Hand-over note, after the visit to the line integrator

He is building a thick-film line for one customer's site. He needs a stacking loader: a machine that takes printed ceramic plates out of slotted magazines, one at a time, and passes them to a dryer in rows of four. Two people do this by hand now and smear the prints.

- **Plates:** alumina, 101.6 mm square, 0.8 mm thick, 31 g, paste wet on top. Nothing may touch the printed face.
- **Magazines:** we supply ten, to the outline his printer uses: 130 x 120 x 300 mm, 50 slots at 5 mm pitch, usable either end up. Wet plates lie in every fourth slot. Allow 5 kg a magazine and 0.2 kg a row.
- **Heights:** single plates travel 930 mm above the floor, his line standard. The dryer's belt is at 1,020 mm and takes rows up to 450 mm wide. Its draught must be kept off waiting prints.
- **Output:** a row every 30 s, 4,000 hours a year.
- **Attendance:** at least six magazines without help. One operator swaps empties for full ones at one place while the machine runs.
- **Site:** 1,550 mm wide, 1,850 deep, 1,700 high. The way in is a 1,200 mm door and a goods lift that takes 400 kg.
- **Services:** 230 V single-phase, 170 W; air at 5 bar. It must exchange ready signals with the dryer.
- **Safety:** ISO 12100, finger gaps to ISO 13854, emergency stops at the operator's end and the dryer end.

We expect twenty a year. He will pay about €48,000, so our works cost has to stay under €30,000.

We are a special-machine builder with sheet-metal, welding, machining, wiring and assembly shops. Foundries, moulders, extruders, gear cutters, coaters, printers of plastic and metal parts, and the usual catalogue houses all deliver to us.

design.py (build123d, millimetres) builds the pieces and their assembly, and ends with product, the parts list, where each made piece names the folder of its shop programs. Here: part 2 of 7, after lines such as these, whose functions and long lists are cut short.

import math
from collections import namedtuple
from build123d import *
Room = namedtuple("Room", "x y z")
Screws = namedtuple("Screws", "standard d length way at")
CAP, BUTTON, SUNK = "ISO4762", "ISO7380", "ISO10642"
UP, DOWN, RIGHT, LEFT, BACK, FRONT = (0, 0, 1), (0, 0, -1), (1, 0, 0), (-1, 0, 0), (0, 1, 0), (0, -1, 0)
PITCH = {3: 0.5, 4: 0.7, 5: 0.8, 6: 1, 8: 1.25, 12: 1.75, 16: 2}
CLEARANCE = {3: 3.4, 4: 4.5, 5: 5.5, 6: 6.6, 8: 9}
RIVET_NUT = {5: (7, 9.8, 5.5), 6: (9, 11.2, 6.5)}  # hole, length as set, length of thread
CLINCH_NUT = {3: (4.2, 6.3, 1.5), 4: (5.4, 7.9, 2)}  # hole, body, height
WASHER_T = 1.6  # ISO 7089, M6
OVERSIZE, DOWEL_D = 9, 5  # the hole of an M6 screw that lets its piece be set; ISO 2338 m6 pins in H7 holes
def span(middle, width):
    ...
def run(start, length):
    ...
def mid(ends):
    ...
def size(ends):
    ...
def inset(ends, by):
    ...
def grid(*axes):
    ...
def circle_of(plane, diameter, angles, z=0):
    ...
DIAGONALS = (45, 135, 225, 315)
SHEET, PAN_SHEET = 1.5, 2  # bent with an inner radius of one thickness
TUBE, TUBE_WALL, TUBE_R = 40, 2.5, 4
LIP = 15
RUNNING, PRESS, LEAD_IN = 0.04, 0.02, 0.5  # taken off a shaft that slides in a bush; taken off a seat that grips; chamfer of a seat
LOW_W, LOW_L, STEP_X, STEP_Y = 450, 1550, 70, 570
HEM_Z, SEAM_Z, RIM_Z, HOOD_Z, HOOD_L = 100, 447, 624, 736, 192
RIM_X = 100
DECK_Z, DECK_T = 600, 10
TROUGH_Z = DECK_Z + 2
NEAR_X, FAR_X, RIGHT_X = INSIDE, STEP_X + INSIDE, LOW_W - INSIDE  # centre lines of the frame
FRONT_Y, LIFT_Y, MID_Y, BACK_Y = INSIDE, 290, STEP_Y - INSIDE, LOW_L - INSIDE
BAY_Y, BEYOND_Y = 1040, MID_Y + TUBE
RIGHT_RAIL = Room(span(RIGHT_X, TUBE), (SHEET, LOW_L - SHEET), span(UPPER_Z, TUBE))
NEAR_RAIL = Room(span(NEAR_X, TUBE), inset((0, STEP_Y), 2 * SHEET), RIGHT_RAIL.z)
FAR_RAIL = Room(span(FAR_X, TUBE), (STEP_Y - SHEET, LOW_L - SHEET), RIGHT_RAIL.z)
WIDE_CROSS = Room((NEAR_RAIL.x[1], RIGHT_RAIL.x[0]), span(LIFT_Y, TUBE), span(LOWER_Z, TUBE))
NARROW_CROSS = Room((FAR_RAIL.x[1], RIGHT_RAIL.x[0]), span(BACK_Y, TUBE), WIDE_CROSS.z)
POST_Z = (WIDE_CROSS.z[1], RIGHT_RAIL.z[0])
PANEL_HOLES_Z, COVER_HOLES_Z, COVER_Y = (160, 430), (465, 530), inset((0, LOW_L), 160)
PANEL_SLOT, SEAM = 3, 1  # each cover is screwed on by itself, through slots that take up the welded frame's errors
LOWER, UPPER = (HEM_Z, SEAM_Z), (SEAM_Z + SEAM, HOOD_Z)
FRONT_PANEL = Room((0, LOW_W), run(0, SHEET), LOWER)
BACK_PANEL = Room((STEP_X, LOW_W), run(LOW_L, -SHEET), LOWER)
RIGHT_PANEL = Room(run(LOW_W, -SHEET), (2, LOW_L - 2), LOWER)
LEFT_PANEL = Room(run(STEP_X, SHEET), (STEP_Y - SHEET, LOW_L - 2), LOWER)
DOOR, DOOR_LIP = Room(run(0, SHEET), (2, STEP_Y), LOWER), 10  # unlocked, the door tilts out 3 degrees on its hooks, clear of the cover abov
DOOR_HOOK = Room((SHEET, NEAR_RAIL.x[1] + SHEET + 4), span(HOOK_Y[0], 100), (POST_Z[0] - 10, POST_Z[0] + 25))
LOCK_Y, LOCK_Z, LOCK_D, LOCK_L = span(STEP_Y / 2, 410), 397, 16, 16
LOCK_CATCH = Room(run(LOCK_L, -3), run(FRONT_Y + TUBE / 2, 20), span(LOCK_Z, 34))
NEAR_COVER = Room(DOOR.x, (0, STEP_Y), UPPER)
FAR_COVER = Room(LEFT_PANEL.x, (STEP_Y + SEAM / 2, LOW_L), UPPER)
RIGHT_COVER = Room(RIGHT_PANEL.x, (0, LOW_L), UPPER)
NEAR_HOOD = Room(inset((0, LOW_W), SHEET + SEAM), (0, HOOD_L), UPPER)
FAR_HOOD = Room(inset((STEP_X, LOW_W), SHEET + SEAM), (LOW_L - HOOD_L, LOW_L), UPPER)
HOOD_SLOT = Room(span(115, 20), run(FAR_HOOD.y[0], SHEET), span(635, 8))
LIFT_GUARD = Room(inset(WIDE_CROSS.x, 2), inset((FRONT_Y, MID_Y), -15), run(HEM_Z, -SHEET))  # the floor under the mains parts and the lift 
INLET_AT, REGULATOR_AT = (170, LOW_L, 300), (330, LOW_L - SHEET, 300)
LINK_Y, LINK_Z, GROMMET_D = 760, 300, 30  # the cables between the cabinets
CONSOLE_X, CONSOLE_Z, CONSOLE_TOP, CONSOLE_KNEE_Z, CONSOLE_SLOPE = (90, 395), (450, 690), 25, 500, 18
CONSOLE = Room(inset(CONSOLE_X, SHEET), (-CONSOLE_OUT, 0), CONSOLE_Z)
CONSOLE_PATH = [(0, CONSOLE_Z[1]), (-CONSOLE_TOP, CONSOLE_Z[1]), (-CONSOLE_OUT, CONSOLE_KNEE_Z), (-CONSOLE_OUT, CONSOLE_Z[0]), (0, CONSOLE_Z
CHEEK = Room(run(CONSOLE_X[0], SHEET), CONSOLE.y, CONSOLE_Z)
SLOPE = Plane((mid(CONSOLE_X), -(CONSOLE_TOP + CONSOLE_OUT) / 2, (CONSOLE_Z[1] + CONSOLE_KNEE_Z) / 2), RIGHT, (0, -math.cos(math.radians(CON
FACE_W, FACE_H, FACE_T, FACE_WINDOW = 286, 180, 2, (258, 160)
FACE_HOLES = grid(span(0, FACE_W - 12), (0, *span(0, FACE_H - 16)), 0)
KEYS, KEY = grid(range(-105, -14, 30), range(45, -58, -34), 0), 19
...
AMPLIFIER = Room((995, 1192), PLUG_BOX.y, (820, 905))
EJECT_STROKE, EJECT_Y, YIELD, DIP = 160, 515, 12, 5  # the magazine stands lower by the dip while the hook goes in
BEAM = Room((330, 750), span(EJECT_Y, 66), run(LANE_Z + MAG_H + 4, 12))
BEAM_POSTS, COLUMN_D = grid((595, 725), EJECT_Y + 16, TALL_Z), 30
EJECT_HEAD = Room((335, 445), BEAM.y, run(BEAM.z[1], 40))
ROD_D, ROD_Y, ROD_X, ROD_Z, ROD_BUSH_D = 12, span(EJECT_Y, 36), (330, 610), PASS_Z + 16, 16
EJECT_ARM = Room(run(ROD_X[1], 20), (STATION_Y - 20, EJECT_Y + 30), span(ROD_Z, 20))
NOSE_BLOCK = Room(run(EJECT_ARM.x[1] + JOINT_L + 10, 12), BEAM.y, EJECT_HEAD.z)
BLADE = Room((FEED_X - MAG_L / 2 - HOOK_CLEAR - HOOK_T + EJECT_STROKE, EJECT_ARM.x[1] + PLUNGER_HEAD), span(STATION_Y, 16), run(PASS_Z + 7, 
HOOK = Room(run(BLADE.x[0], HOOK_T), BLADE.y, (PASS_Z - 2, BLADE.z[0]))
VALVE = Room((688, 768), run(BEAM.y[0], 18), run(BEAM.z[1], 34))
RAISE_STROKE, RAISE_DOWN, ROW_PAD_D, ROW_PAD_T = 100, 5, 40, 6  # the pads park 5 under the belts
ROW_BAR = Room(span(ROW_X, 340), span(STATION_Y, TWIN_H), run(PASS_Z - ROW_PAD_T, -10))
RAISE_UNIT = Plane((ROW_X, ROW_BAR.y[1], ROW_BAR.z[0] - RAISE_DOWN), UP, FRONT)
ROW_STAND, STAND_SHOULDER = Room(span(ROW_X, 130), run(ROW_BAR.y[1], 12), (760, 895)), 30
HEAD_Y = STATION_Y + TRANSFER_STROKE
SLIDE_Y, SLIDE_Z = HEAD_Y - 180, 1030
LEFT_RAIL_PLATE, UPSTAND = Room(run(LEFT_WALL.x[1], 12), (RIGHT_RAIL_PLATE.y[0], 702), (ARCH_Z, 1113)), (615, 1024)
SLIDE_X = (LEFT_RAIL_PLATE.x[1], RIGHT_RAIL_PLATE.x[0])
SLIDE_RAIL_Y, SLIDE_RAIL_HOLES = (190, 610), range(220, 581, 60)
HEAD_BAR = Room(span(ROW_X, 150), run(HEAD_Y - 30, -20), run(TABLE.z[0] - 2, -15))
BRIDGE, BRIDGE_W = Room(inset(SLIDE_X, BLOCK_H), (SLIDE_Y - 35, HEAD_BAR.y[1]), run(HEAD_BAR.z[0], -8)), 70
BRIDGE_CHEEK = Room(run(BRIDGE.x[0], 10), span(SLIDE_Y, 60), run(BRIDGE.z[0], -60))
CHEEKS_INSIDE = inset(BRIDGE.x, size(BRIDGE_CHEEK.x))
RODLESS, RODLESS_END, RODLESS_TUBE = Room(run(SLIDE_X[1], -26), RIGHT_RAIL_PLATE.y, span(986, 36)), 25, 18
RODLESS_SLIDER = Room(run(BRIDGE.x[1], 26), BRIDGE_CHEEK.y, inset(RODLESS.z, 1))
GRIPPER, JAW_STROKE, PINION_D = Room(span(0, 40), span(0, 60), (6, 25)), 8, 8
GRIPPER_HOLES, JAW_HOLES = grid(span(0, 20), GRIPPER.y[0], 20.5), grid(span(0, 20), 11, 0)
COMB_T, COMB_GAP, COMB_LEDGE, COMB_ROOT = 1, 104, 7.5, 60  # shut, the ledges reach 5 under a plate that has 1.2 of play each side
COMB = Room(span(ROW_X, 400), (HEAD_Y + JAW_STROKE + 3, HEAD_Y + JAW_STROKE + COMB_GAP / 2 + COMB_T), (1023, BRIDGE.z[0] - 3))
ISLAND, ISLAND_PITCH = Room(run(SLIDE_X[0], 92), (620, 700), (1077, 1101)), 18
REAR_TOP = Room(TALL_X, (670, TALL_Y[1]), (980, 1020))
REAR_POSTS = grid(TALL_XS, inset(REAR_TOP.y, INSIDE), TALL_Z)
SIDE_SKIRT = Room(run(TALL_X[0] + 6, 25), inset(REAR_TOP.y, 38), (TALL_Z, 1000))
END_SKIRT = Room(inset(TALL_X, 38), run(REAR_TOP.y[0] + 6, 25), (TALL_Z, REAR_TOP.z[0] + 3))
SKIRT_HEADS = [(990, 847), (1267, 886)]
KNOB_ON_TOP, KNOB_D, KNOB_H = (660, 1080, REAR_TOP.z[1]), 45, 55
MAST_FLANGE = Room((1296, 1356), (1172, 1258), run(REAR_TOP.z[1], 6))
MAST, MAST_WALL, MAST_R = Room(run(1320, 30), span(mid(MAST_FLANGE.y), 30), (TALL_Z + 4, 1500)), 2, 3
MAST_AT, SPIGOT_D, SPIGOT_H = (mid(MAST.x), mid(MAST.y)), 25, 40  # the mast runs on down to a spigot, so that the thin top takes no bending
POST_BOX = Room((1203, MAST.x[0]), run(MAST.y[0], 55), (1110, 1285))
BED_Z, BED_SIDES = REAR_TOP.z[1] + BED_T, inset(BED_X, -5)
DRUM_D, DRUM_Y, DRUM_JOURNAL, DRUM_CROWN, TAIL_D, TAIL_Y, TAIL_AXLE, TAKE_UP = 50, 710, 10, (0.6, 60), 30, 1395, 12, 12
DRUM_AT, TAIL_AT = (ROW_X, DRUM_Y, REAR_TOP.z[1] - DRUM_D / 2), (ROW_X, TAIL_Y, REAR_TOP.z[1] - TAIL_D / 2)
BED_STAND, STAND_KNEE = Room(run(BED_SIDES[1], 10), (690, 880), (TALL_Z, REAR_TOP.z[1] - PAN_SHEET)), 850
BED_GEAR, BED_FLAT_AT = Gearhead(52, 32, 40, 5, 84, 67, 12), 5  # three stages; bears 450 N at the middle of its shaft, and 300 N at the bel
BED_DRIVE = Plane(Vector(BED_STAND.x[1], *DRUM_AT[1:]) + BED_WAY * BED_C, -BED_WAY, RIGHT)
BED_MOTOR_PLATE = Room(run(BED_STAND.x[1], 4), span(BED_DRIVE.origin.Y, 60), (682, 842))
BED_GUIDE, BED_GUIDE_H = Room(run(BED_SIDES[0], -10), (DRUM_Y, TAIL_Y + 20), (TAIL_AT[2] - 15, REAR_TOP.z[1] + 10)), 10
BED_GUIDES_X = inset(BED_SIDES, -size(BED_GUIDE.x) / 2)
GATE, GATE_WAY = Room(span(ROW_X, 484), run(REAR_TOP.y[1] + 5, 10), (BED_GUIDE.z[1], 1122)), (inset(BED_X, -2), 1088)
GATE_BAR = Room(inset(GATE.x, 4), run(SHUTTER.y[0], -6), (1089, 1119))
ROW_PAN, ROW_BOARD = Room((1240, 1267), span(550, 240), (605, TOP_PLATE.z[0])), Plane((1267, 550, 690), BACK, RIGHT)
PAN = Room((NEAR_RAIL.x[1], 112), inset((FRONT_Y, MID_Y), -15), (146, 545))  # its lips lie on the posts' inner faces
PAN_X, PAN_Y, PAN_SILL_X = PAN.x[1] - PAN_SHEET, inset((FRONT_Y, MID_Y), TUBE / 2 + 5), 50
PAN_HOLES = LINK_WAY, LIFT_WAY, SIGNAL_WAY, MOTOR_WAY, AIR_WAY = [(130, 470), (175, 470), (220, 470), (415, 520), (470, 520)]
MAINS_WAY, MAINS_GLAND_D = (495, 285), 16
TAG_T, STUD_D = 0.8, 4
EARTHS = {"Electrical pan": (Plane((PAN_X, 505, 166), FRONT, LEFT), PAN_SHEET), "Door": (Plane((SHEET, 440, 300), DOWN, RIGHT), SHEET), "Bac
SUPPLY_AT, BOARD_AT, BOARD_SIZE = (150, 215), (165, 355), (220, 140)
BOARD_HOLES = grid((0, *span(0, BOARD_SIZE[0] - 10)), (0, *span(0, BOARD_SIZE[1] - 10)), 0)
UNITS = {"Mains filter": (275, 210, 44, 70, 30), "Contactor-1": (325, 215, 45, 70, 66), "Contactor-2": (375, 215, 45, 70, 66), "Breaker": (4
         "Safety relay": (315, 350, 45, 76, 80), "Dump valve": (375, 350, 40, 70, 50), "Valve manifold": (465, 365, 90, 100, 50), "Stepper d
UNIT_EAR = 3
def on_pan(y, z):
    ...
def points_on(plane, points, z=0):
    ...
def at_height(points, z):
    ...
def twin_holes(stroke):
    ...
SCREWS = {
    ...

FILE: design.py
    "Brake screw": Screws(CAP, 3, 35, DOWN, circle_of(Plane((LIFT_MOTOR_X, STATION_Y, LIFT_BASE.z[0] + STEPPER_L + 29)), BRAKE_PCD, (0, 120, 240))),
    "Slit plate screw": Screws(BUTTON, 4, 8, LEFT, grid(SLIT_PLATE.x[1], SLIT_PLATE.y[1] - 8, (mid(LIFT_BASE.z), mid(LIFT_HEAD.z)))),
    "Fork screw": Screws(CAP, 3, 14, DOWN, grid(span(FORK_AT[0], 8), FORK_AT[1], FORK_AT[2] + 8)),
    "Clamp cylinder screw": Screws(SUNK, 4, 16, DOWN, grid(span(CLAMP_X, 18), span(STATION_Y, 18), LANE_Z)),
    "Yoke screw": Screws(CAP, 4, 16, UP, [(CLAMP_X, STATION_Y, CLAMP_YOKE.z[0])]),
    "Pull rod screw": Screws(CAP, 5, 20, UP, [(x, y, CLAMP_YOKE.z[0]) for x, y, _ in PULL_AT]),
    "Clamp plate screw": Screws(SUNK, 5, 16, DOWN, [(x, y, CLAMP_PLATE.z[1]) for x, y, _ in PULL_AT]),
    "Magazine foot screw": Screws(SUNK, 4, 16, UP, [p for x, y in MAGAZINES for p in grid(span(x, MAG_SCREW_X), span(y, MAG_INSIDE + MAG_T), LANE_Z)]),
    "Magazine top screw": Screws(SUNK, 4, 16, DOWN, [p for x, y in MAGAZINES for p in grid(span(x, MAG_SCREW_X), span(y, MAG_INSIDE + MAG_T), LANE_Z + MAG_H)]),
    "Tie screw": Screws(CAP, 8, 12, DOWN, grid(RIGHT_X, TIE_HOLES_Y, HEM_Z + TUBE_WALL)),
    "Tall tie screw": Screws(CAP, 8, 12, DOWN, grid(TALL_XS[0], TIE_HOLES_Y, HEM_Z + TUBE_WALL)),
    "Tie foot screw": Screws(CAP, 6, 50, DOWN, grid(inset(run(UPPER_TIE.x[0], TIE_FOOT[0]), 7), mid(UPPER_TIE.y), DECK_Z + TIE_FOOT[1])),
    "Tie head screw": Screws(CAP, 6, 35, DOWN, grid(run(UPPER_TIE.x[1] - 12, -28), mid(UPPER_TIE.y), UPPER_TIE.z[1])),
    "Tall left screw": Screws(BUTTON, 5, 12, RIGHT, grid(TALL_X[0], (*inset(TALL_Y, 70), mid(TALL_Y)), TALL_ZS)),
    "Tall right screw": Screws(BUTTON, 5, 12, LEFT, grid(TALL_X[1], (*inset(TALL_Y, 70), mid(TALL_Y)), TALL_ZS)),
    "Wrap left screw": Screws(BUTTON, 5, 12, RIGHT, grid(TALL_X[0], inset(TALL_Y, 36), TALL_ZS)),
    "Wrap right screw": Screws(BUTTON, 5, 12, LEFT, grid(TALL_X[1], inset(TALL_Y, 36), TALL_ZS)),
    "Top plate screw": Screws(SUNK, 6, 20, DOWN, grid(TALL_XS, (140, 620), TALL_Z)),
    "Wall foot screw": Screws(SUNK, 6, 20, UP, grid((mid(LEFT_WALL.x), mid(RIGHT_WALL.x)), (120, 315, 551), TOP_PLATE.z[0])),
    "Left rib screw": Screws(SUNK, 5, 25, RIGHT, grid(LEFT_WALL.x[0], RIB_Y, WALL_HOLES_Z)),
    "Right rib screw": Screws(SUNK, 5, 25, LEFT, grid(RIGHT_WALL.x[1], RIB_Y, WALL_HOLES_Z)),
    "Table screw": Screws(SUNK, 5, 25, DOWN, grid(RIB.x[0] + 14, RIB_Y, TABLE.z[1])),
    "Wall top screw": Screws(SUNK, 5, 25, DOWN, grid(mid(RIGHT_WALL.x), inset(RIGHT_WALL.y, 20), TABLE.z[1])),
    "Corner block screw": Screws(SUNK, 5, 25, LEFT, grid(RIGHT_WALL.x[1], mid(CORNER_BLOCK.y), inset(CORNER_BLOCK.z, 8))),
    "Edge bar screw": Screws(SUNK, 4, 20, BACK, grid((*inset(TABLE.x, 40), mid(TABLE.x)), EDGE_BAR.y[0], mid(TABLE.z))),
    "Left plate screw": Screws(SUNK, 5, 25, RIGHT, grid(LEFT_WALL.x[0], WALL_HOLES_Y, WALL_HOLES_Z)),
    "Right plate screw": Screws(SUNK, 5, 25, LEFT, grid(RIGHT_WALL.x[1], WALL_HOLES_Y, WALL_HOLES_Z)),
    "Left rail screw": Screws(CAP, 4, 20, LEFT, grid(SLIDE_X[0] + RAIL_GRIP, SLIDE_RAIL_HOLES, SLIDE_Z)),
    "Right rail screw": Screws(CAP, 4, 20, RIGHT, grid(SLIDE_X[1] - RAIL_GRIP, SLIDE_RAIL_HOLES, SLIDE_Z)),
    "Left cheek screw": Screws(CAP, 4, 14, LEFT, grid(CHEEKS_INSIDE[0], span(SLIDE_Y, BLOCK_HOLES), span(SLIDE_Z, BLOCK_HOLES))),
    "Right cheek screw": Screws(CAP, 4, 14, RIGHT, grid(CHEEKS_INSIDE[1], span(SLIDE_Y, BLOCK_HOLES), span(SLIDE_Z, BLOCK_HOLES))),
    "Slider screw": Screws(CAP, 4, 16, RIGHT, grid(CHEEKS_INSIDE[1], inset(RODLESS_SLIDER.y, 10), RODLESS_SLIDER.z[1] - 5)),
    "Rodless screw": Screws(CAP, 5, 35, RIGHT, grid(RODLESS.x[0], inset(RODLESS.y, RODLESS_END / 2), inset(RODLESS.z, 6))),
    "Bridge screw": Screws(CAP, 5, 20, DOWN, grid(inset(BRIDGE.x, size(BRIDGE_CHEEK.x) / 2), inset(BRIDGE_CHEEK.y, 6), BRIDGE.z[1])),
    "Head bar screw": Screws(SUNK, 5, 20, UP, grid(inset(HEAD_BAR.x, 15), mid(HEAD_BAR.y), BRIDGE.z[0])),
    "Gripper screw": Screws(CAP, 4, 30, BACK, [(ROW_X + x, HEAD_BAR.y[0], COMB.z[1] + z) for x, _, z in GRIPPER_HOLES]),
    "Comb screw": Screws(BUTTON, 3, 6, UP, [(ROW_X + x, HEAD_Y + side * (y + JAW_STROKE), COMB.z[1] - COMB_T) for side in (1, -1) for x, y, _ in JAW_HOLES]),
    "Island screw": Screws(SUNK, 4, 20, RIGHT, grid(LEFT_RAIL_PLATE.x[0], (ISLAND.y[0] + 20, ISLAND.y[1] - 10), ISLAND.z[0] + 8)),
    "Row stop screw": Screws(SUNK, 4, 20, LEFT, grid(ROW_STOP.x[1], inset(ROW_STOP.y, 8), 885)),
    "Row stand screw": Screws(SUNK, 6, 20, UP, grid(inset(ROW_STAND.x, 14), mid(ROW_STAND.y), TOP_PLATE.z[0])),
    "Row cylinder screw": Screws(CAP, 4, 30, BACK, points_on(RAISE_UNIT, twin_holes(RAISE_STROKE), TWIN_H)),
    "Row bar screw": Screws(SUNK, 4, 16, DOWN, grid(span(ROW_X, 16), STATION_Y, ROW_BAR.z[1])),
    "Row pad screw": Screws(SUNK, 4, 14, DOWN, grid(ROW_XS, STATION_Y, PASS_Z)),
    "Junction screw": Screws(BUTTON, 4, 8, DOWN, grid(inset(JUNCTION.x, -11), inset(JUNCTION.y, 25), TALL_Z + SHEET)),
    "Strip screw": Screws(CAP, 4, 10, DOWN, grid(span(STRIP_AT[0], 110), STRIP_AT[1], TALL_Z + 4)),
    "Clip screw": Screws(BUTTON, 4, 8, DOWN, [(x + d / 2 + 8, CLIP_Y, TALL_Z + 2 * CLIP_T) for d, x in CLIPS.items()]),
    "Track foot screw": Screws(CAP, 6, 16, DOWN, [p for x in PEDESTAL_X for p in grid(span(x, 100), STATION_Y, TRACK_FOOT.z[1] + WASHER_T)]),
    "Pedestal screw": Screws(SUNK, 6, 20, UP, grid(PEDESTAL_X, span(STATION_Y, 60), TALL_Z)),
    "Near side screw": Screws(SUNK, 5, 20, BACK, grid(PEDESTAL_X, NEAR_SIDE.y[0], (878, 894))),
    "Far side screw": Screws(SUNK, 5, 20, FRONT, grid(PEDESTAL_X, FAR_SIDE.y[1], (878, 894))),
    "Near rail screw": Screws(SUNK, 4, 16, BACK, grid((*inset(BELT_RAIL.x, 40), mid(BELT_RAIL.x)), NEAR_SIDE.y[0], mid(BELT_RAIL.z))),
    "Far rail screw": Screws(SUNK, 4, 16, FRONT, grid((*inset(BELT_RAIL.x, 40), mid(BELT_RAIL.x)), FAR_SIDE.y[1], mid(BELT_RAIL.z))),
    "Drive plate screw": Screws(CAP, 4, 12, BACK, grid(inset(DRIVE_PLATE.x, 14), DRIVE_PLATE.y[0], 890)),
    "Track motor screw": Screws(CAP, 4, 10, BACK, circle_of(TRACK_DRIVE, TRACK_GEAR.pcd, DIAGONALS, size(DRIVE_PLATE.y))),
    "Track box screw": Screws(CAP, 4, 30, BACK, grid(inset(PLUG_BOX.x, 10) + inset(AMPLIFIER.x, 10), PLUG_BOX.y[0], 879)),
    "Eye screw": Screws(CAP, 3, 14, DOWN, grid(PEDESTAL_X, STATION_Y + 8, PEDESTAL.z[1] + 8)),
    "Column screw": Screws(SUNK, 6, 20, UP, [(x, y, TOP_PLATE.z[0]) for x, y, *_ in [*BEAM_POSTS, *REAR_POSTS, MAST_AT]]),
    "Beam screw": Screws(BUTTON, 6, 25, DOWN, at_height(BEAM_POSTS, BEAM.z[1] + WASHER_T)),
    "Head screw": Screws(SUNK, 6, 25, UP, grid(inset(EJECT_HEAD.x, 22), EJECT_Y, BEAM.z[0])),
    "Nose block screw": Screws(SUNK, 5, 25, UP, grid(mid(NOSE_BLOCK.x), span(EJECT_Y, 46), BEAM.z[0])),
    "Arm screw": Screws(CAP, 6, 30, LEFT, grid(EJECT_ARM.x[1], ROD_Y, ROD_Z)),
    "Blade screw": Screws(BUTTON, 3, 10, UP, grid(run(BLADE.x[1] - 5, -10), STATION_Y, BLADE.z[0])),
    "Hook screw": Screws(BUTTON, 3, 10, DOWN, grid(mid(HOOK.x), inset(HOOK.y, 4), BLADE.z[1])),
    "Valve screw": Screws(CAP, 3, 40, DOWN, grid(span(mid(VALVE.x) - 12, 22), mid(VALVE.y), VALVE.z[1])),
    "Rear top screw": Screws(BUTTON, 6, 16, DOWN, [(x, y, REAR_TOP.z[1]) for x, y, _ in REAR_POSTS]),
    "Skirt screw": Screws(BUTTON, 4, 6, DOWN, grid(inset(TALL_X, 22), inset(SIDE_SKIRT.y, 80), TALL_Z + SHEET) + grid(inset(END_SKIRT.x, 80), inset(REAR_TOP.y, 22), TALL_Z + SHEET)),
    "Left skirt screw": Screws(BUTTON, 4, 8, RIGHT, [(SIDE_SKIRT.x[0], y, z) for y, z in SKIRT_HEADS]),
    "Right skirt screw": Screws(BUTTON, 4, 8, LEFT, [(sum(TALL_X) - SIDE_SKIRT.x[0], sum(REAR_TOP.y) - y, z) for y, z in SKIRT_HEADS]),
    "Bed stand screw": Screws(SUNK, 5, 20, UP, grid(BED_GUIDES_X, (DRUM_Y + 15, BED_STAND.y[1] - 12), TOP_PLATE.z[0])),
    "Bed plate screw": Screws(CAP, 5, 12, LEFT, grid(BED_MOTOR_PLATE.x[1], inset(BED_MOTOR_PLATE.y, 12), 826)),
    "Bed motor screw": Screws(CAP, BED_GEAR.screw, 12, LEFT, circle_of(BED_DRIVE, BED_GEAR.pcd, DIAGONALS, size(BED_MOTOR_PLATE.x))),
    "Bed guide screw": Screws(BUTTON, 4, 10, UP, grid(BED_GUIDES_X, range(780, 1321, 180), REAR_TOP.z[1] - PAN_SHEET)),
    "Left axle screw": Screws(CAP, 6, 25, RIGHT, [(BED_SIDES[0] - size(BED_GUIDE.x) - WASHER_T, *TAIL_AT[1:])]),
    "Right axle screw": Screws(CAP, 6, 25, LEFT, [(BED_SIDES[1] + size(BED_GUIDE.x) + WASHER_T, *TAIL_AT[1:])]),
    "Row pan screw": Screws(BUTTON, 4, 8, UP, grid(ROW_PAN.x[0] + 10, inset(ROW_PAN.y, 55), ROW_PAN.z[1] - PAN_SHEET)),
    "Row board screw": Screws(BUTTON, 3, 6, LEFT, points_on(ROW_BOARD, BOARD_HOLES, STANDOFF_L - PAN_SHEET + BOARD_T)),
    "Gate screw": Screws(CAP, 4, 50, UP, grid(BED_GUIDES_X, mid(GATE.y), BED_GUIDE.z[0])),
    "Gate bar screw": Screws(BUTTON, 5, 16, BACK, grid(inset(GATE_BAR.x, 20), GATE_BAR.y[0], mid(GATE_BAR.z))),
    "Knob screw": Screws(CAP, 6, 16, UP, [(*KNOB_ON_TOP[:2], REAR_TOP.z[1] - PAN_SHEET)]),
    "Mast screw": Screws(CAP, 5, 16, DOWN, grid(inset(MAST_FLANGE.x, 12), inset(MAST_FLANGE.y, 10), MAST_FLANGE.z[1])),
    "Box screw": Screws(BUTTON, 4, 8, LEFT, grid(MAST.x[0] + MAST_WALL, mid(MAST.y), (1202, 1262))),
    "Box top screw": Screws(BUTTON, 3, 6, DOWN, grid(inset(POST_BOX.x, 25), POST_BOX.y[1] - 11, POST_BOX.z[1])),
    "Box bottom screw": Screws(BUTTON, 3, 6, UP, grid(inset(POST_BOX.x, 25), POST_BOX.y[1] - 11, POST_BOX.z[0])),
    "Pan front screw": Screws(BUTTON, 5, 12, LEFT, grid(PAN.x[0] + PAN_SHEET, FRONT_Y, PANEL_HOLES_Z)),
    "Pan back screw": Screws(BUTTON, 5, 12, LEFT, grid(PAN.x[0] + PAN_SHEET, MID_Y, PANEL_HOLES_Z)),
    "Supply screw": Screws(BUTTON, 3, 5, LEFT, points_on(on_pan(*SUPPLY_AT), grid(span(0, 117), span(0, 77), 0), -PAN_SHEET)),
    "Board screw": Screws(BUTTON, 3, 6, RIGHT, points_on(on_pan(*BOARD_AT), BOARD_HOLES, STANDOFF_L - PAN_SHEET + BOARD_T)),
    "Unit screw": Screws(BUTTON, 4, 8, RIGHT, [p for y, z, _, high, _ in UNITS.values() for p in grid(PAN_X - UNIT_EAR, y, span(z, high + 12))]),
    "Inlet screw": Screws(BUTTON, 3, 8, FRONT, grid(span(INLET_AT[0], 40), LOW_L + 3, INLET_AT[2])),
    "Regulator screw": Screws(BUTTON, 4, 8, FRONT, grid(span(REGULATOR_AT[0], 28), LOW_L, REGULATOR_AT[2] + 22)),
}

# Sets of like screws that go in from opposite sides are copies of one piece
SHARED = {"Wall screw": ("Left rib screw", "Right rib screw", "Left plate screw", "Right plate screw"), "Transfer rail screw": ("Left rail screw", "Right rail screw"), "Cheek screw": ("Left cheek screw", "Right cheek screw"),
          "Axle screw": ("Left axle screw", "Right axle screw"), "Feeler screw": ("Feeler screw", "Tail bar screw"), "Blade screw": ("Blade screw", "Hook screw"),
          "Track side screw": ("Near side screw", "Far side screw"), "Belt rail screw": ("Near rail screw", "Far rail screw"), "Pan screw": ("Pan front screw", "Pan back screw"),
          "Box cover screw": ("Box top screw", "Box bottom screw"), "Tall panel screw": ("Tall left screw", "Tall right screw", "Wrap left screw", "Wrap right screw")}
SCREW_PIECE = {name: name for name in SCREWS} | {name: piece for piece, names in SHARED.items() for name in names}

# Tube walls and sheet are too thin to tap, so these screws have nuts: how far from its screw's bearing face each nut sits
RIVETED = {**dict.fromkeys(("Front screw", "Back screw", "Left screw", "Right screw", "Near cover screw", "Far cover screw", "Right cover screw", "Near hood screw", "Far hood screw", "Guard screw",
                            "Tall left screw", "Tall right screw", "Wrap left screw", "Wrap right screw"), SHEET),
           "Pan front screw": PAN_SHEET, "Pan back screw": PAN_SHEET, "Deck screw": DECK_T, "Lift base screw": size(LIFT_BASE.z) + WASHER_T, "Top plate screw": size(TOP_PLATE.z)}
CLINCHED = {"Face screw": FACE_T + SHEET, "Inlet screw": 3 + SHEET, "Box top screw": 2 * SHEET, "Box bottom screw": 2 * SHEET, "Unit screw": UNIT_EAR + PAN_SHEET, "Box screw": MAST_WALL + SHEET,
            "Left skirt screw": SHEET, "Right skirt screw": SHEET}
WASHERED = dict.fromkeys(("Idler screw", "Lift base screw", "Beam screw", "Left axle screw", "Right axle screw"), 0)
LARGE_WASHERED = {"Track foot screw": 0}  # ISO 7093, to span the wide slots


def nut_places(name, table):
    return [Vector(p) + Vector(SCREWS[name].way) * table[name] for p in SCREWS[name].at]


# Features. Each works on the piece that is being built.
CUT = Mode.SUBTRACT
BASED = (Align.CENTER, Align.CENTER, Align.MIN)
SKETCH_PLANES = {"x": Plane.YZ, "y": Plane.XZ, "z": Plane.XY}


def corner(room):
    return Location([ends[0] for ends in room])


def datum(room):
    return Locations(corner(room).inverse())


def shifted(room, x=0, y=0, z=0):
    return Location((x, y, z)) * corner(room)


def turned(room, x, y):
    """The place of a second copy, turned half round about an upright line."""
    return Location((2 * x, 2 * y, 0), (0, 0, 180)) * corner(room)


def block(x, y, z, mode=Mode.ADD):
    with Locations((mid(x), mid(y), mid(z))):
        Box(size(x), size(y), size(z), mode=mode)


def along(points, way):
    return Locations(*[Plane(p, z_dir=way).location for p in points])


def round_(d, length, points=((0, 0, 0),), way=UP, mode=Mode.ADD):
    with along(points, way):
        Cylinder(d / 2, length, align=BASED, mode=mode)


def bore(d, depth, points=((0, 0, 0),), way=UP):
    round_(d, depth, points, way, CUT)


def seat(d, depth, points, way):
    """A reamed or bored seat with a lead-in at its mouth."""
    bore(d, depth, points, way)
    with along(points, way):
        Cone(d / 2 + LEAD_IN, d / 2, LEAD_IN, align=BASED, mode=CUT)


def profile(axis, ends, points, mode=Mode.ADD):
    """An outline of (u, v) or (u, v, corner radius) across an axis, extruded between two ends."""
    with BuildSketch() as outline:
        Polygon(*[p[:2] for p in points], align=None)
        for p in points:
            if len(p) > 2 and p[2]:
                fillet(outline.vertices().sort_by_distance(p[:2])[0], p[2])
    plane = SKETCH_PLANES[axis].offset(-ends[1] if axis == "y" else ends[0])
    add(extrude(plane * outline.sketch.face(), size(ends), dir=plane.z_dir, mode=Mode.PRIVATE), mode=mode)


def plate(axis, room, radius=2, mode=Mode.ADD):
    """A rectangle with round corners, as thick as the room is along the axis."""
    u, v = [ends for name, ends in zip("xyz", room) if name != axis]
    profile(axis, getattr(room, axis), [(u[0], v[0], radius), (u[1], v[0], radius), (u[1], v[1], radius), (u[0], v[1], radius)], mode)


def folded(axis, ends, path, t=SHEET):
    """Sheet bent along a path that runs on the outside of its first bend."""
    ways = [(Vector(b) - Vector(a)).normalized() for a, b in zip(path, path[1:])]
    turns = [math.copysign(1, a.cross(b).Z) for a, b in zip(ways, ways[1:])]
    normals = [Vector(-w.Y, w.X) * turns[0] for w in ways]
    moves = [normals[0], *[(a + b) / (1 + a.dot(b)) for a, b in zip(normals, normals[1:])], normals[-1]]
    radii = [0, *[2 * t if turn == turns[0] else t for turn in turns], 0]
    inner = [(u + t * m.X, v + t * m.Y, r and 3 * t - r) for (u, v), m, r in zip(path, moves, radii)]
    profile(axis, ends, [(*p, r) for p, r in zip(path, radii)] + inner[::-1])


def flange(axis, ends, inward, path, t=SHEET):
    """An edge flange with a relief at both ends; the path starts at the outer corner, and the panel lies inward of it."""
    root, leg = Vector(path[0]) + Vector(inward) * 3 * t, (Vector(path[1]) - Vector(path[0])).normalized() * t
    profile(axis, inset(ends, -t), [(p.X, p.Y) for p in (root, Vector(path[0]), Vector(path[0]) + leg, root + leg)], CUT)
    folded(axis, ends, [(root.X, root.Y), *path], t)


def tube(axis, room, wall=TUBE_WALL, radius=TUBE_R):
    plate(axis, room, radius)
    plate(axis, Room(*[ends if name == axis else inset(ends, wall) for name, ends in zip("xyz", room)]), radius - wall, CUT)


def clear(*names):
    """Clearance holes for these screws, countersunk where they have such a head."""
    for screws in (SCREWS[name] for name in names):
        bore(CLEARANCE[screws.d], screws.length, screws.at, screws.way)
        if screws.standard == SUNK:
            with along(screws.at, screws.way):
                Cone(1.12 * screws.d, 0.5 * screws.d, 0.62 * screws.d, align=BASED, mode=CUT)


def slots(width, travel, depth, points, way, lengthwise):
    with BuildSketch() as slot:
        SlotCenterToCenter(travel, width)
    with Locations(*[Plane(p, lengthwise, way).location for p in points]):
        add(extrude(slot.sketch, depth, mode=Mode.PRIVATE), mode=CUT)


def slotted(name, travel, lengthwise, width=None):
    """Slots for screws that let a piece slide, to set it or to tension its belt."""
    screws = SCREWS[name]
    slots(width or CLEARANCE[screws.d], travel, screws.length, screws.at, screws.way, lengthwise)

def oversize(name):
    """Holes that let a piece be set 1.5 each way under these screws' washers."""
    screws = SCREWS[name]
    bore(OVERSIZE, screws.length, screws.at, screws.way)


def thread(d, depth, points, way):
    """A blind thread, drilled three pitches deeper."""
    bore(d, depth, points, way)
    core = round(d - PITCH[d] + 0.001, 1)
    bore(core, depth + 3 * PITCH[d], points, way)


def tap(*names, through=0):
    """Tapped holes for these screws: blind, or through a wall that ends within so much beyond the tip."""
    for screws in (SCREWS[name] for name in names):
        if through:
            bore(screws.d, screws.length + through, screws.at, screws.way)
        else:
            thread(screws.d, screws.length + 2, screws.at, screws.way)


def riveted(*names):
    """Countersunk holes for these screws' rivet nuts."""
    for name in names:
        seat(RIVET_NUT[SCREWS[name].d][0], TUBE_WALL, nut_places(name, RIVETED), SCREWS[name].way)


def clinched(*names):
    """Holes for these screws' self-clinching nuts."""
    for screws in (SCREWS[name] for name in names):
        bore(CLINCH_NUT[screws.d][0], screws.length, screws.at, screws.way)


def earth_hole(name):
    face, sheet = EARTHS[name]
    bore(STUD_D, sheet, [face.origin], -face.z_dir)


def lathe(points, mode=Mode.ADD):
    """A profile of (diameter, z), revolved about z."""
    with BuildSketch(Plane.XZ) as section:
        Polygon(*[(d / 2, z) for d, z in points], align=None)
    add(revolve(section.sketch, Axis.Z, mode=Mode.PRIVATE), mode=mode)


def tapped_bar(d, length, screw, depth, edge=0.5):
    """A round bar, faced, chamfered and tapped at both ends."""
    with BuildPart() as bar:
        Cylinder(d / 2, length, align=BASED)
        chamfer(bar.edges().filter_by(GeomType.CIRCLE), edge)
        thread(screw, depth, [(0, 0, 0)], UP)
        thread(screw, depth, [(0, 0, length)], DOWN)
    return bar.part


# Frames
def tie_holes(rail):
    """The tie screws go in through the upper wall, and bear on the lower one."""
    bore(CLEARANCE[8], TUBE_WALL, grid(mid(rail.x), TIE_HOLES_Y, rail.z[0]))
    bore(15, TUBE_WALL, grid(mid(rail.x), TIE_HOLES_Y, rail.z[1]), DOWN)


def stem_holes(rail, ys):
    """The stem of a levelling foot passes through both walls when the foot is screwed up for rolling."""
    bore(STEM_HOLE, TUBE, grid(mid(rail.x), ys, rail.z[0]))


def make_right_rail():
    with BuildPart() as rail, datum(RIGHT_RAIL):
        tube("y", RIGHT_RAIL)
        riveted("Deck screw", "Right cover screw")
        tie_holes(RIGHT_RAIL)
        stem_holes(RIGHT_RAIL, FRONT_FEET_Y)
    return rail.part


def make_near_rail():
    with BuildPart() as rail, datum(NEAR_RAIL):
        tube("y", NEAR_RAIL)
        riveted("Deck screw", "Near cover screw")
        stem_holes(NEAR_RAIL, FRONT_FEET_Y)
    return rail.part


def make_far_rail():
    with BuildPart() as rail, datum(FAR_RAIL):
        tube("y", FAR_RAIL)
        riveted("Deck screw", "Far cover screw")
    return rail.part


def make_wide_cross():
    with BuildPart() as cross, datum(WIDE_CROSS):
        tube("x", WIDE_CROSS)
        riveted("Lift base screw", "Guard screw")
    return cross.part


def vented_tube(axis, room, way):
    with BuildPart() as member, datum(room):
        tube(axis, room)
        bore(5.5, TUBE, [[mid(ends) for ends in room]], way)  # vent for welding
    return member.part


def make_narrow_cross():
    return vented_tube("x", NARROW_CROSS, DOWN)


def make_low_post():
    with BuildPart() as post:
        tube("z", Room(span(0, TUBE), span(0, TUBE), (0, size(POST_Z))))
        for way in (LEFT, FRONT, RIGHT):
            face = Vector(way) * TUBE / 2
            seat(RIVET_NUT[5][0], TUBE_WALL, grid(face.X, face.Y, [z - POST_Z[0] for z in PANEL_HOLES_Z + COVER_HOLES_Z]), -face)
    return post.part


def make_tall_rail():
    with BuildPart() as rail, datum(TALL_RAIL):
        tube("y", TALL_RAIL)
        riveted("Tall left screw", "Wrap left screw", "Top plate screw")
        with Locations((-size(TALL_XS), 0, 0)):  # both walls, so that one piece serves either side
            riveted("Tall right screw", "Wrap right screw")
        tie_holes(TALL_RAIL)
        stem_holes(TALL_RAIL, TALL_FEET_Y)
    return rail.part


def make_tall_cross():
    return vented_tube("x", TALL_CROSS, DOWN)


def make_tall_post():
    return vented_tube("z", TALL_POST, RIGHT)


def make_foot_plate():
    with BuildPart() as foot:
        plate("z", Room(span(0, FOOT_PLATE_L), span(0, FOOT_PLATE_W), (0, FOOT_PLATE_T)), 3)
        bore(12, FOOT_PLATE_T, [(-FOOT_APART / 2, 0, 0)])  # M12, castor
        bore(16, FOOT_PLATE_T, [(FOOT_APART / 2, 0, 0)])  # M16, levelling foot
    return foot.part


def tapped_square(side, d):
    with BuildPart() as square:
        plate("z", Room(span(0, side), span(0, side), (0, FOOT_PLATE_T)), 3)
        bore(d, FOOT_PLATE_T)
    return square.part


def make_foot_pad():
    return tapped_square(TUBE, 16)


def make_castor_plate():
    return tapped_square(FOOT_PLATE_W, 12)


def make_tie_plate():
    with BuildPart() as tie, datum(TIE_PLATE):
        plate("z", TIE_PLATE, 5)
        tap("Tie screw", "Tall tie screw", through=1)
    return tie.part


def make_upper_tie():
    (x0, x1), (z0, z1), heel = UPPER_TIE.x, UPPER_TIE.z, DECK.x[1] - 1
    with BuildPart() as tie, datum(UPPER_TIE):
        profile("y", UPPER_TIE.y, [(x0, z0), (heel, z0), (heel, RIM_Z + 3, 5), (x1 - TIE_HEAD[0], TALL_Z, 5), (x1, TALL_Z), (x1, z1), (x1 - TIE_HEAD[1], z1, 10), (x0 + TIE_FOOT[0], z0 + TIE_FOOT[1]), (x0, z0 + TIE_FOOT[1])])
        seat(DOWEL_D, 14, TIE_DOWELS, UP)  # H7
        clear("Tie foot screw", "Tie head screw")
    return tie.part


def make_lock_catch():
    with BuildPart() as catch, datum(LOCK_CATCH):
        plate("x", LOCK_CATCH)
    return catch.part


def make_lift_guard():
    with BuildPart() as guard, datum(LIFT_GUARD):
        plate("z", LIFT_GUARD, 8)
        bore(FOOT_PLATE_W - 10, SHEET, FRONT_CASTORS, DOWN)  # the castor plates close these holes
        clear("Guard screw")
    return guard.part


# Covers of the low cabinet
def between_posts(a, b):
    return inset((a, b), TUBE / 2 + 4)


def make_front_panel():
    with BuildPart() as panel, datum(FRONT_PANEL):
        block(*FRONT_PANEL)
        flange("x", between_posts(NEAR_X, RIGHT_X), (0, -1), [(0, SEAM_Z), (LIP, SEAM_Z)])
        slotted("Front screw", PANEL_SLOT, RIGHT)
    return panel.part


def make_back_panel():
    with BuildPart() as panel, datum(BACK_PANEL):
        block(*BACK_PANEL)
        flange("x", between_posts(FAR_X, RIGHT_X), (0, -1), [(LOW_L, SEAM_Z), (LOW_L - LIP, SEAM_Z)])
        plate("y", Room(span(INLET_AT[0], 28), BACK_PANEL.y, span(INLET_AT[2], 48)), 1, CUT)
        bore(16, SHEET, [REGULATOR_AT], BACK)  # air inlet
        bore(30, SHEET, [Vector(REGULATOR_AT) + (0, 0, 50)], BACK)  # gauge
        plate("y", Room(span(REGULATOR_AT[0], 60), BACK_PANEL.y, run(REGULATOR_AT[2] + 72, 50)), 8, CUT)  # to reach the regulator's knob
        for z in range(170, 231, 15):  # vents
            plate("y", Room(span(mid(BACK_PANEL.x), 160), BACK_PANEL.y, span(z, 5)), 2, CUT)
        slotted("Back screw", PANEL_SLOT, RIGHT)
        clear("Regulator screw")
        clinched("Inlet screw")
        earth_hole("Back panel")
    return panel.part


def make_right_panel():
    with BuildPart() as panel, datum(RIGHT_PANEL):
        block(*RIGHT_PANEL)
        for ends in (between_posts(FRONT_Y, MID_Y), between_posts(MID_Y, BACK_Y)):
            flange("y", ends, (0, -1), [(LOW_W, SEAM_Z), (LOW_W - LIP, SEAM_Z)])
        bore(GROMMET_D, SHEET, [(LOW_W, LINK_Y, LINK_Z)], LEFT)
        slotted("Right screw", PANEL_SLOT, BACK)
    return panel.part


def make_left_panel():
    with BuildPart() as panel, datum(LEFT_PANEL):
        block(*LEFT_PANEL)
        flange("y", between_posts(BEYOND_Y, BACK_Y), (0, -1), [(STEP_X, SEAM_Z), (STEP_X + LIP, SEAM_Z)])
        flange("z", LEFT_PANEL.z, (0, 1), [(LEFT_PANEL.x[1], LEFT_PANEL.y[0]), (DOOR.x[1] + SEAM / 2, LEFT_PANEL.y[0])])
        slotted("Left screw", PANEL_SLOT, BACK)
    return panel.part


def make_door():
    with BuildPart() as door, datum(DOOR):
        block(*DOOR)
        flange("y", between_posts(FRONT_Y, MID_Y), (0, -1), [(0, SEAM_Z), (DOOR_LIP, SEAM_Z)])
        bore(LOCK_D + 0.3, SHEET, grid(0, LOCK_Y, LOCK_Z), RIGHT)
        earth_hole("Door")  # a flush stud
    return door.part


def make_door_hook():
    (x0, x1), (z0, z1) = DOOR_HOOK.x, DOOR_HOOK.z
    with BuildPart() as hook, datum(DOOR_HOOK):
        folded("y", DOOR_HOOK.y, [(x0, z1), (x0, POST_Z[0]), (x1 - SHEET, POST_Z[0]), (x1 - SHEET, z0)])
    return hook.part


def hood_outline(y0, y1):
    return [(y0, HOOD_Z, 2 * SHEET), (y1, HOOD_Z, 2 * SHEET)]


def rim(ends, outer_x):
    flange("y", ends, (0, -1), [(outer_x, RIM_Z), (RIM_X, RIM_Z), (RIM_X, TROUGH_Z)])


def make_near_cover():
    rim_end, step_top = STEP_Y - 2 * SHEET, RIM_Z - 4 * SHEET
    with BuildPart() as cover, datum(NEAR_COVER):
        profile("x", NEAR_COVER.x, [(0, UPPER[0]), *hood_outline(*NEAR_HOOD.y), (HOOD_L, RIM_Z), (rim_end, RIM_Z), (rim_end, step_top), (STEP_Y, step_top), (STEP_Y, UPPER[0])])
        rim((HOOD_L + SHEET, rim_end), 0)
        flange("z", (UPPER[0], step_top), (0, -1), [(0, STEP_Y), (STEP_X + SHEET, STEP_Y)])
        slotted("Near cover screw", PANEL_SLOT, BACK)
    return cover.part


def make_far_cover():
    y0 = FAR_COVER.y[0]
    with BuildPart() as cover, datum(FAR_COVER):
        profile("x", FAR_COVER.x, [(y0, UPPER[0]), (y0, RIM_Z), (FAR_HOOD.y[0], RIM_Z), *hood_outline(*FAR_HOOD.y), (LOW_L, UPPER[0])])
        rim((y0, FAR_HOOD.y[0] - SHEET), STEP_X)
        slotted("Far cover screw", PANEL_SLOT, BACK)
    return cover.part


def make_right_cover():
    with BuildPart() as cover, datum(RIGHT_COVER):
        profile("x", RIGHT_COVER.x, [(0, UPPER[0]), *hood_outline(*NEAR_HOOD.y), (HOOD_L, RIM_Z), (FAR_HOOD.y[0], RIM_Z), *hood_outline(*FAR_HOOD.y), (LOW_L, UPPER[0])])
        for ends in ((HOOD_L + SHEET, UPPER_TIE.y[0] - 5), (UPPER_TIE.y[1] + 5, FAR_HOOD.y[0] - SHEET)):  # narrow, so that it leaves the deck's screws free
            flange("y", ends, (0, -1), [(LOW_W, RIM_Z), (LOW_W - LIP, RIM_Z)])
        slotted("Right cover screw", PANEL_SLOT, BACK)
    return cover.part


def make_near_hood():
    with BuildPart() as hood, datum(NEAR_HOOD):
        folded("x", NEAR_HOOD.x, [(0, UPPER[0]), (0, HOOD_Z), (HOOD_L, HOOD_Z), (HOOD_L, TROUGH_Z)])
        block(span(RETURN_X, TWIN_W + 30), run(HOOD_L, -SHEET), (TROUGH_Z, LANE_Z + TWIN_H + 7), CUT)  # way for the return cylinder
        plate("y", Room(span(mid(CONSOLE_X), 120), run(0, SHEET), (470, 530)), 10, CUT)  # cable way
        slotted("Near hood screw", PANEL_SLOT, RIGHT)
    return hood.part


def make_far_hood():
    with BuildPart() as hood, datum(FAR_HOOD):
        folded("x", FAR_HOOD.x, [(LOW_L, UPPER[0]), (LOW_L, HOOD_Z), (FAR_HOOD.y[0], HOOD_Z), (FAR_HOOD.y[0], TROUGH_Z)])
        block(inset(FINGER_X, -9), run(FAR_HOOD.y[0], SHEET), (TROUGH_Z, FINGER.z[1] + 4), CUT)  # way for the fingers
        plate("y", HOOD_SLOT, 2, CUT)
        slotted("Far hood screw", PANEL_SLOT, RIGHT)
    return hood.part


def make_console():
    with BuildPart() as console, datum(CONSOLE):
        folded("x", CONSOLE.x, CONSOLE_PATH)
        with Locations(SLOPE.location):
            plate("z", Room(span(0, FACE_WINDOW[0]), span(0, FACE_WINDOW[1]), (-SHEET, 0)), 2, CUT)
        clinched("Face screw")
    return console.part


def make_console_cheek():
    with BuildPart() as cheek, datum(CHEEK):
        profile("x", CHEEK.x, [CONSOLE_PATH[0], *[(*p, 2 * SHEET) for p in CONSOLE_PATH[1:-1]], CONSOLE_PATH[-1]])
    return cheek.part


def make_face_plate():
    thick = (-FACE_T, 0)
    with BuildPart() as face:
        plate("z", Room(span(0, FACE_W), span(0, FACE_H), thick), 4)
        for x, y, _ in KEYS:
            plate("z", Room(span(x, KEY + 1), span(y, KEY + 1), thick), 2, CUT)
        plate("z", Room(span(DISPLAY_AT[0], DISPLAY[0] + 1), span(DISPLAY_AT[1], DISPLAY[1] + 1), thick), 1, CUT)
        bore(16.2, FACE_T, [*BUTTONS_AT, STOP_AT], DOWN)
        bore(12.2, FACE_T, [TOGGLE_AT], DOWN)
        bore(STANDOFF_D, FACE_T, STANDOFFS, DOWN)
        bore(CLEARANCE[3], FACE_T, FACE_HOLES, DOWN)
    return face.part


def make_key_frame():
    with BuildPart() as frame:
        plate("z", KEY_FRAME, 4)
        for x, y, _ in KEYS:
            plate("z", Room(span(x, KEY + 1), span(y, KEY + 1), KEY_FRAME.z), 2, CUT)
    return frame.part


def make_key_board():
    with BuildPart() as board:
        profile("z", (0, BOARD_T), [(*p, 2) for p in KEY_BOARD])
        bore(3.2, BOARD_T, STANDOFFS)
    return board.part


# Electrics
def make_electrical_pan():
    (x0, x1), (y0, y1), (a, b) = PAN.x, PAN.y, PAN_Y
    with BuildPart() as pan, datum(PAN):
        folded("z", PAN.z, [(x0, y0), (x0, a), (PAN_X, a), (PAN_X, b), (x0, b), (x0, y1)], PAN_SHEET)
        flange("y", inset(PAN_Y, 5), (0, 1), [(x1, PAN.z[0]), (PAN_SILL_X, PAN.z[0])], PAN_SHEET)
        bore(GROMMET_D, PAN_SHEET, [(PAN_X, y, z) for y, z in PAN_HOLES], RIGHT)
        bore(STANDOFF_D, PAN_SHEET, points_on(on_pan(*BOARD_AT), BOARD_HOLES), RIGHT)
        for name in ("Pan front screw", "Pan back screw"):
            slotted(name, PANEL_SLOT, BACK)
        clear("Supply screw")
        bore(MAINS_GLAND_D + 0.3, PAN_SHEET, [(PAN_X, *MAINS_WAY)], RIGHT)
        clinched("Unit screw")
        earth_hole("Electrical pan")
    return pan.part


def make_controller_board():
    with BuildPart() as board:
        plate("z", Room(span(0, BOARD_SIZE[0]), span(0, BOARD_SIZE[1]), (0, BOARD_T)), 2)
        bore(3.2, BOARD_T, BOARD_HOLES)
    return board.part


# Deck and feed
def platform_outline(gap=0):
    (x0, x1), (y0, y1), (a, b), ear = inset(PLATFORM.x, -gap), inset(PLATFORM.y, -gap), inset(PLATFORM_Y, -gap), EAR_X - gap
    return [(*p, 2 * SHEET) for p in [(x0, a), (ear, a), (ear, y0), (x1, y0), (x1, y1), (ear, y1), (ear, b), (x0, b)]]


def make_deck():
    (x0, x1), (y0, y1) = DECK.x, DECK.y
    with BuildPart() as deck, datum(DECK):
        profile("z", DECK.z, [(x0, y0, 3), (x1, y0, 3), (x1, y1, 3), (x0 + STEP_X, y1, 3), (x0 + STEP_X, STEP_Y - y0, 1), (x0, STEP_Y - y0, 3)])
        profile("z", DECK.z, platform_outline(LIFT_GAP), CUT)
        for x in FINGER_X:
            plate("z", Room(span(x, SLOT_W), inset((FINGER_LEG[0] + FEED_RANGE[0], FINGER_LEG[1] + FEED_RANGE[1]), -RUN_OUT), DECK.z), 3, CUT)
        for y in CROSS_BLADES_Y:  # the crossing plate covers these
            plate("z", Room(CROSS_WAY, span(y, SLOT_W), DECK.z), 3, CUT)
        bore(24, DECK_T, [DECK_HOLE], DOWN)
        bore(12, DECK_T, at_height(LANE_SENSORS, DECK_Z), DOWN)  # M12 x 1
        bore(DOWEL_D, DECK_T, at_height([*RAIL_DOWELS, TIE_DOWELS[0]], DECK_Z), DOWN)  # H7
        bore(FEELER_PIN[0], DECK_T, [FEELER_PIN_AT])  # H7
        clear("Deck screw", "Guide screw", "Apron screw", "Bracket screw", "Block screw", "Return cylinder screw")
        tap("Rail screw", "Wear strip screw", "Crossing screw", "Lane stop screw", "End sensor screw", "Cross cylinder screw", "Tie foot screw", through=DECK_T)
    return deck.part


def make_wear_strip():
    with BuildPart() as strip:
        plate("z", Room(span(0, WEAR_W), (0, WEAR_L), (0, WEAR_T)))
        with Locations(*grid(0, WEAR_HOLES, WEAR_T)):
            CounterSinkHole(CLEARANCE[3] / 2, 1.12 * 3, counter_sink_angle=90)
    return strip.part


def make_crossing_plate():
    (x0, x1), (y0, y1), ear_x, ear_y = CROSSING_PLATE.x, CROSSING_PLATE.y, EAR_X - LIFT_GAP, PLATFORM.y[0] - LIFT_GAP
    with BuildPart() as floor, datum(CROSSING_PLATE):
        profile("z", CROSSING_PLATE.z, [(*p, 2) for p in [(x0, y0), (x1, y0), (x1, ear_y), (ear_x, ear_y), (ear_x, y1), (x0, y1)]])
        for y in CROSS_BLADES_Y:
            plate("z", Room(CROSS_WAY, span(y, CROSS_SLOT), CROSSING_PLATE.z), 2, CUT)
        clear("Crossing screw")
    return floor.part


def guide(length, holes):
    """A bar whose bevelled top leads a magazine in that is set down 5 aside."""
    half, (across, down) = GUIDE_W / 2, GUIDE_BEVEL
    with BuildPart() as bar:
        profile("y", (0, length), [(-half, 0), (half, 0), (half, GUIDE_H - down), (half - across, GUIDE_H), (across - half, GUIDE_H), (-half, GUIDE_H - down)])
        thread(4, 12, grid(0, holes, 0), UP)
    return bar.part


def make_guide_bar():
    return guide(GUIDE_L, GUIDE_HOLES)


def make_short_guide():
    return guide(SHORT_GUIDE_L, SHORT_GUIDE_HOLES)


def make_lane_stop():
    with BuildPart() as stop, datum(LANE_STOP):
        block(*LANE_STOP)
        bore(FEELER_ROD_D + 0.2, size(FEELER_RODS_Y), FEELER_RODS, BACK)
        clear("Lane stop screw")
    return stop.part


def make_feeler_bar():
    with BuildPart() as bar, datum(FEELER_BAR):
        block(*FEELER_BAR)
        clear("Feeler screw")
    return bar.part


def make_feeler_rod():
    return tapped_bar(FEELER_ROD_D, size(FEELER_RODS_Y), 5, 12)


def coil(d, wire, length):
    with BuildPart() as spring:
        Cylinder(d / 2, length, align=BASED)
        bore(d - 2 * wire, length)
    return spring.part


def make_feeler_spring():
    return coil(FEELER_SPRING_D, FEELER_WIRE, FEELER_SPRING_L)


def make_carriage():
    with BuildPart() as carriage, datum(CARRIAGE):
        plate("z", CARRIAGE)
        clear("Carriage screw", "Finger screw")
        tap("Belt clamp screw", through=5)
    return carriage.part


def make_finger():
    (y0, y1), (z0, z1) = FINGER.y, FINGER.z
    with BuildPart() as finger, datum(FINGER):
        profile("x", FINGER.x, [(y0, FINGER_ARM_Z), (FINGER_LEG[0], FINGER_ARM_Z, 4), (FINGER_LEG[0], z0), (y1, z0), (y1, z1, 10), (y0, z1)])
        tap("Finger screw", "Pusher screw")
    return finger.part


def make_pusher():
    with BuildPart() as pusher, datum(PUSHER):
        plate("y", PUSHER, 3)
        clear("Pusher screw")
    return pusher.part


def make_belt_clamp():
    top = BELT_CLAMP.z[1]
    with BuildPart() as clamp, datum(BELT_CLAMP):
        block(*BELT_CLAMP)
        block(span(FEED_X, CLAMP_CHANNEL), BELT_CLAMP.y, run(top, -BELT_BACK - BELT_LAND), CUT)
        slots(TOOTH_GROOVE, CLAMP_CHANNEL, GROOVE_DEPTH, grid(FEED_X, CLAMP_TEETH, top), DOWN, RIGHT)
        clear("Belt clamp screw")
    return clamp.part


def make_motor_bracket():
    with BuildPart() as bracket, datum(MOTOR_BRACKET):
        block(*MOTOR_BRACKET)
        seat(FEED_GEAR.boss + 0.1, size(MOTOR_BRACKET.x), [FEED_DRIVE.origin], RIGHT)
        clear("Feed motor screw")
        tap("Bracket screw")
    return bracket.part


def make_bearing_block():
    with BuildPart() as housing, datum(BEARING_BLOCK):
        block(*BEARING_BLOCK)
        for x, way in zip(BEARING_BLOCK.x, (RIGHT, LEFT)):
            seat(DRIVE_SEAT - PRESS / 2, size(BEARING_BLOCK.x), [(x, FEED_MOTOR_Y, FEED_Z)], way)  # N7
        tap("Block screw")
    return housing.part


def make_feed_shaft():
    with BuildPart() as shaft:
        Cylinder(MOTOR_SHAFT / 2, size(FEED_SHAFT_X), align=BASED)
        chamfer(shaft.edges().filter_by(GeomType.CIRCLE), LEAD_IN)
        for a, b in RING_GROOVES:
            lathe([(RING_GROOVE_D, a), (MOTOR_SHAFT, a), (MOTOR_SHAFT, b), (RING_GROOVE_D, b)], CUT)
        for flat in FEED_FLATS:  # for the set screws
            block(span(0, MOTOR_SHAFT), (FLAT_AT, MOTOR_SHAFT / 2), flat, CUT)
    return shaft.part


def make_idler_bracket():
    with BuildPart() as bracket, datum(IDLER_BRACKET):
        block(*IDLER_BRACKET)
        slotted("Idler screw", IDLER_TRAVEL, BACK)
        tap("Bracket screw")
    return bracket.part


def make_cross_finger():
    (x0, x1), (y0, y1), (z0, z1) = CROSS_FINGER
    with BuildPart() as finger, datum(CROSS_FINGER):
        folded("z", (z0, DECK.z[0] - 1), [(x0, y0), (x1, y0), (x1, y1), (x0, y1)], CROSS_T)
        for y in CROSS_BLADES_Y:
            block(run(x0, CROSS_BLADE), span(y, CROSS_T), (z0, z1))
        clear("Cross finger screw")
    return finger.part


def make_return_spacer():
    with BuildPart() as spacer, datum(RETURN_SPACER):
        plate("z", RETURN_SPACER)
        clear("Return cylinder screw")
    return spacer.part


def make_return_pad():
    with BuildPart() as pad, datum(RETURN_PAD):
        plate("y", RETURN_PAD, 3)
        clear("Return pad screw")
    return pad.part


# Lift and clamp
def make_lift_base():
    at = [(SCREW_X, STATION_Y, LIFT_BASE.z[1])]
    (x0, x1), (y0, y1), (a, b), notch = LIFT_BASE.x, LIFT_BASE.y, span(STATION_Y, 60), LIFT_MOTOR_X + 32
    with BuildPart() as base, datum(LIFT_BASE):
        profile("z", LIFT_BASE.z, [(*p, 4) for p in [(x0, y0), (x1, y0), (x1, y1), (x0, y1), (x0, b), (notch, b), (notch, a), (x0, a)]])
        seat(THRUST_D, 2 * THRUST_W, at, DOWN)  # H7 seat for two 7001 bearings
        bore(THRUST_LIP, size(LIFT_BASE.z), at, DOWN)
        seat(SHAFT_D, SHAFT_SEAT, at_height(SHAFTS + LIFT_POSTS, LIFT_BASE.z[1]), DOWN)  # H7
        bore(12, HOME_AT[2] - LIFT_BASE.z[0], [HOME_AT], DOWN)  # M12 x 1
        bore(6, size(LIFT_BASE.z), BUFFERS, DOWN)  # M6
        oversize("Lift base screw")  # sets the platform in the middle of the deck's opening
        clear("Post foot screw", "Shaft foot screw")
        tap("Bearing cap screw", "Stepper plate screw", through=12)
        tap("Slit plate screw")
    return base.part


def make_lift_head():
    (x0, x1), (y0, y1), (x, y) = LIFT_HEAD.x, LIFT_HEAD.y, HEAD_CORNER
    with BuildPart() as head, datum(LIFT_HEAD):
        profile("z", LIFT_HEAD.z, [(*p, 4) for p in [(x0, y0), (x, y0), (x, y), (x1, y), (x1, y1), (x0, y1)]])
        seat(SHAFT_D, SHAFT_SEAT, at_height(SHAFTS + LIFT_POSTS, LIFT_HEAD.z[0]), UP)  # H7
        seat(FLOAT_D, size(LIFT_HEAD.z), [(SCREW_X, STATION_Y, LIFT_HEAD.z[0])], UP)  # H7, floating 6000 bearing
        clear("Post head screw")
        tap("Top sensor screw", "Slit plate screw")
    return head.part


def make_lift_post():
    return tapped_bar(LIFT_POST_D, size(SHAFT_Z), 8, 20)


def make_platform_post():
    return tapped_bar(LIFT_POST_D, size(PLATFORM_POST_Z), 8, 18)


def make_bearing_cap():
    with BuildPart() as cap:
        round_(CAP_D, CAP_T)
        bore(THRUST_LIP, CAP_T)
        with Locations((-SCREW_X, -STATION_Y, -LIFT_BASE.z[1])):
            clear("Bearing cap screw")
    return cap.part
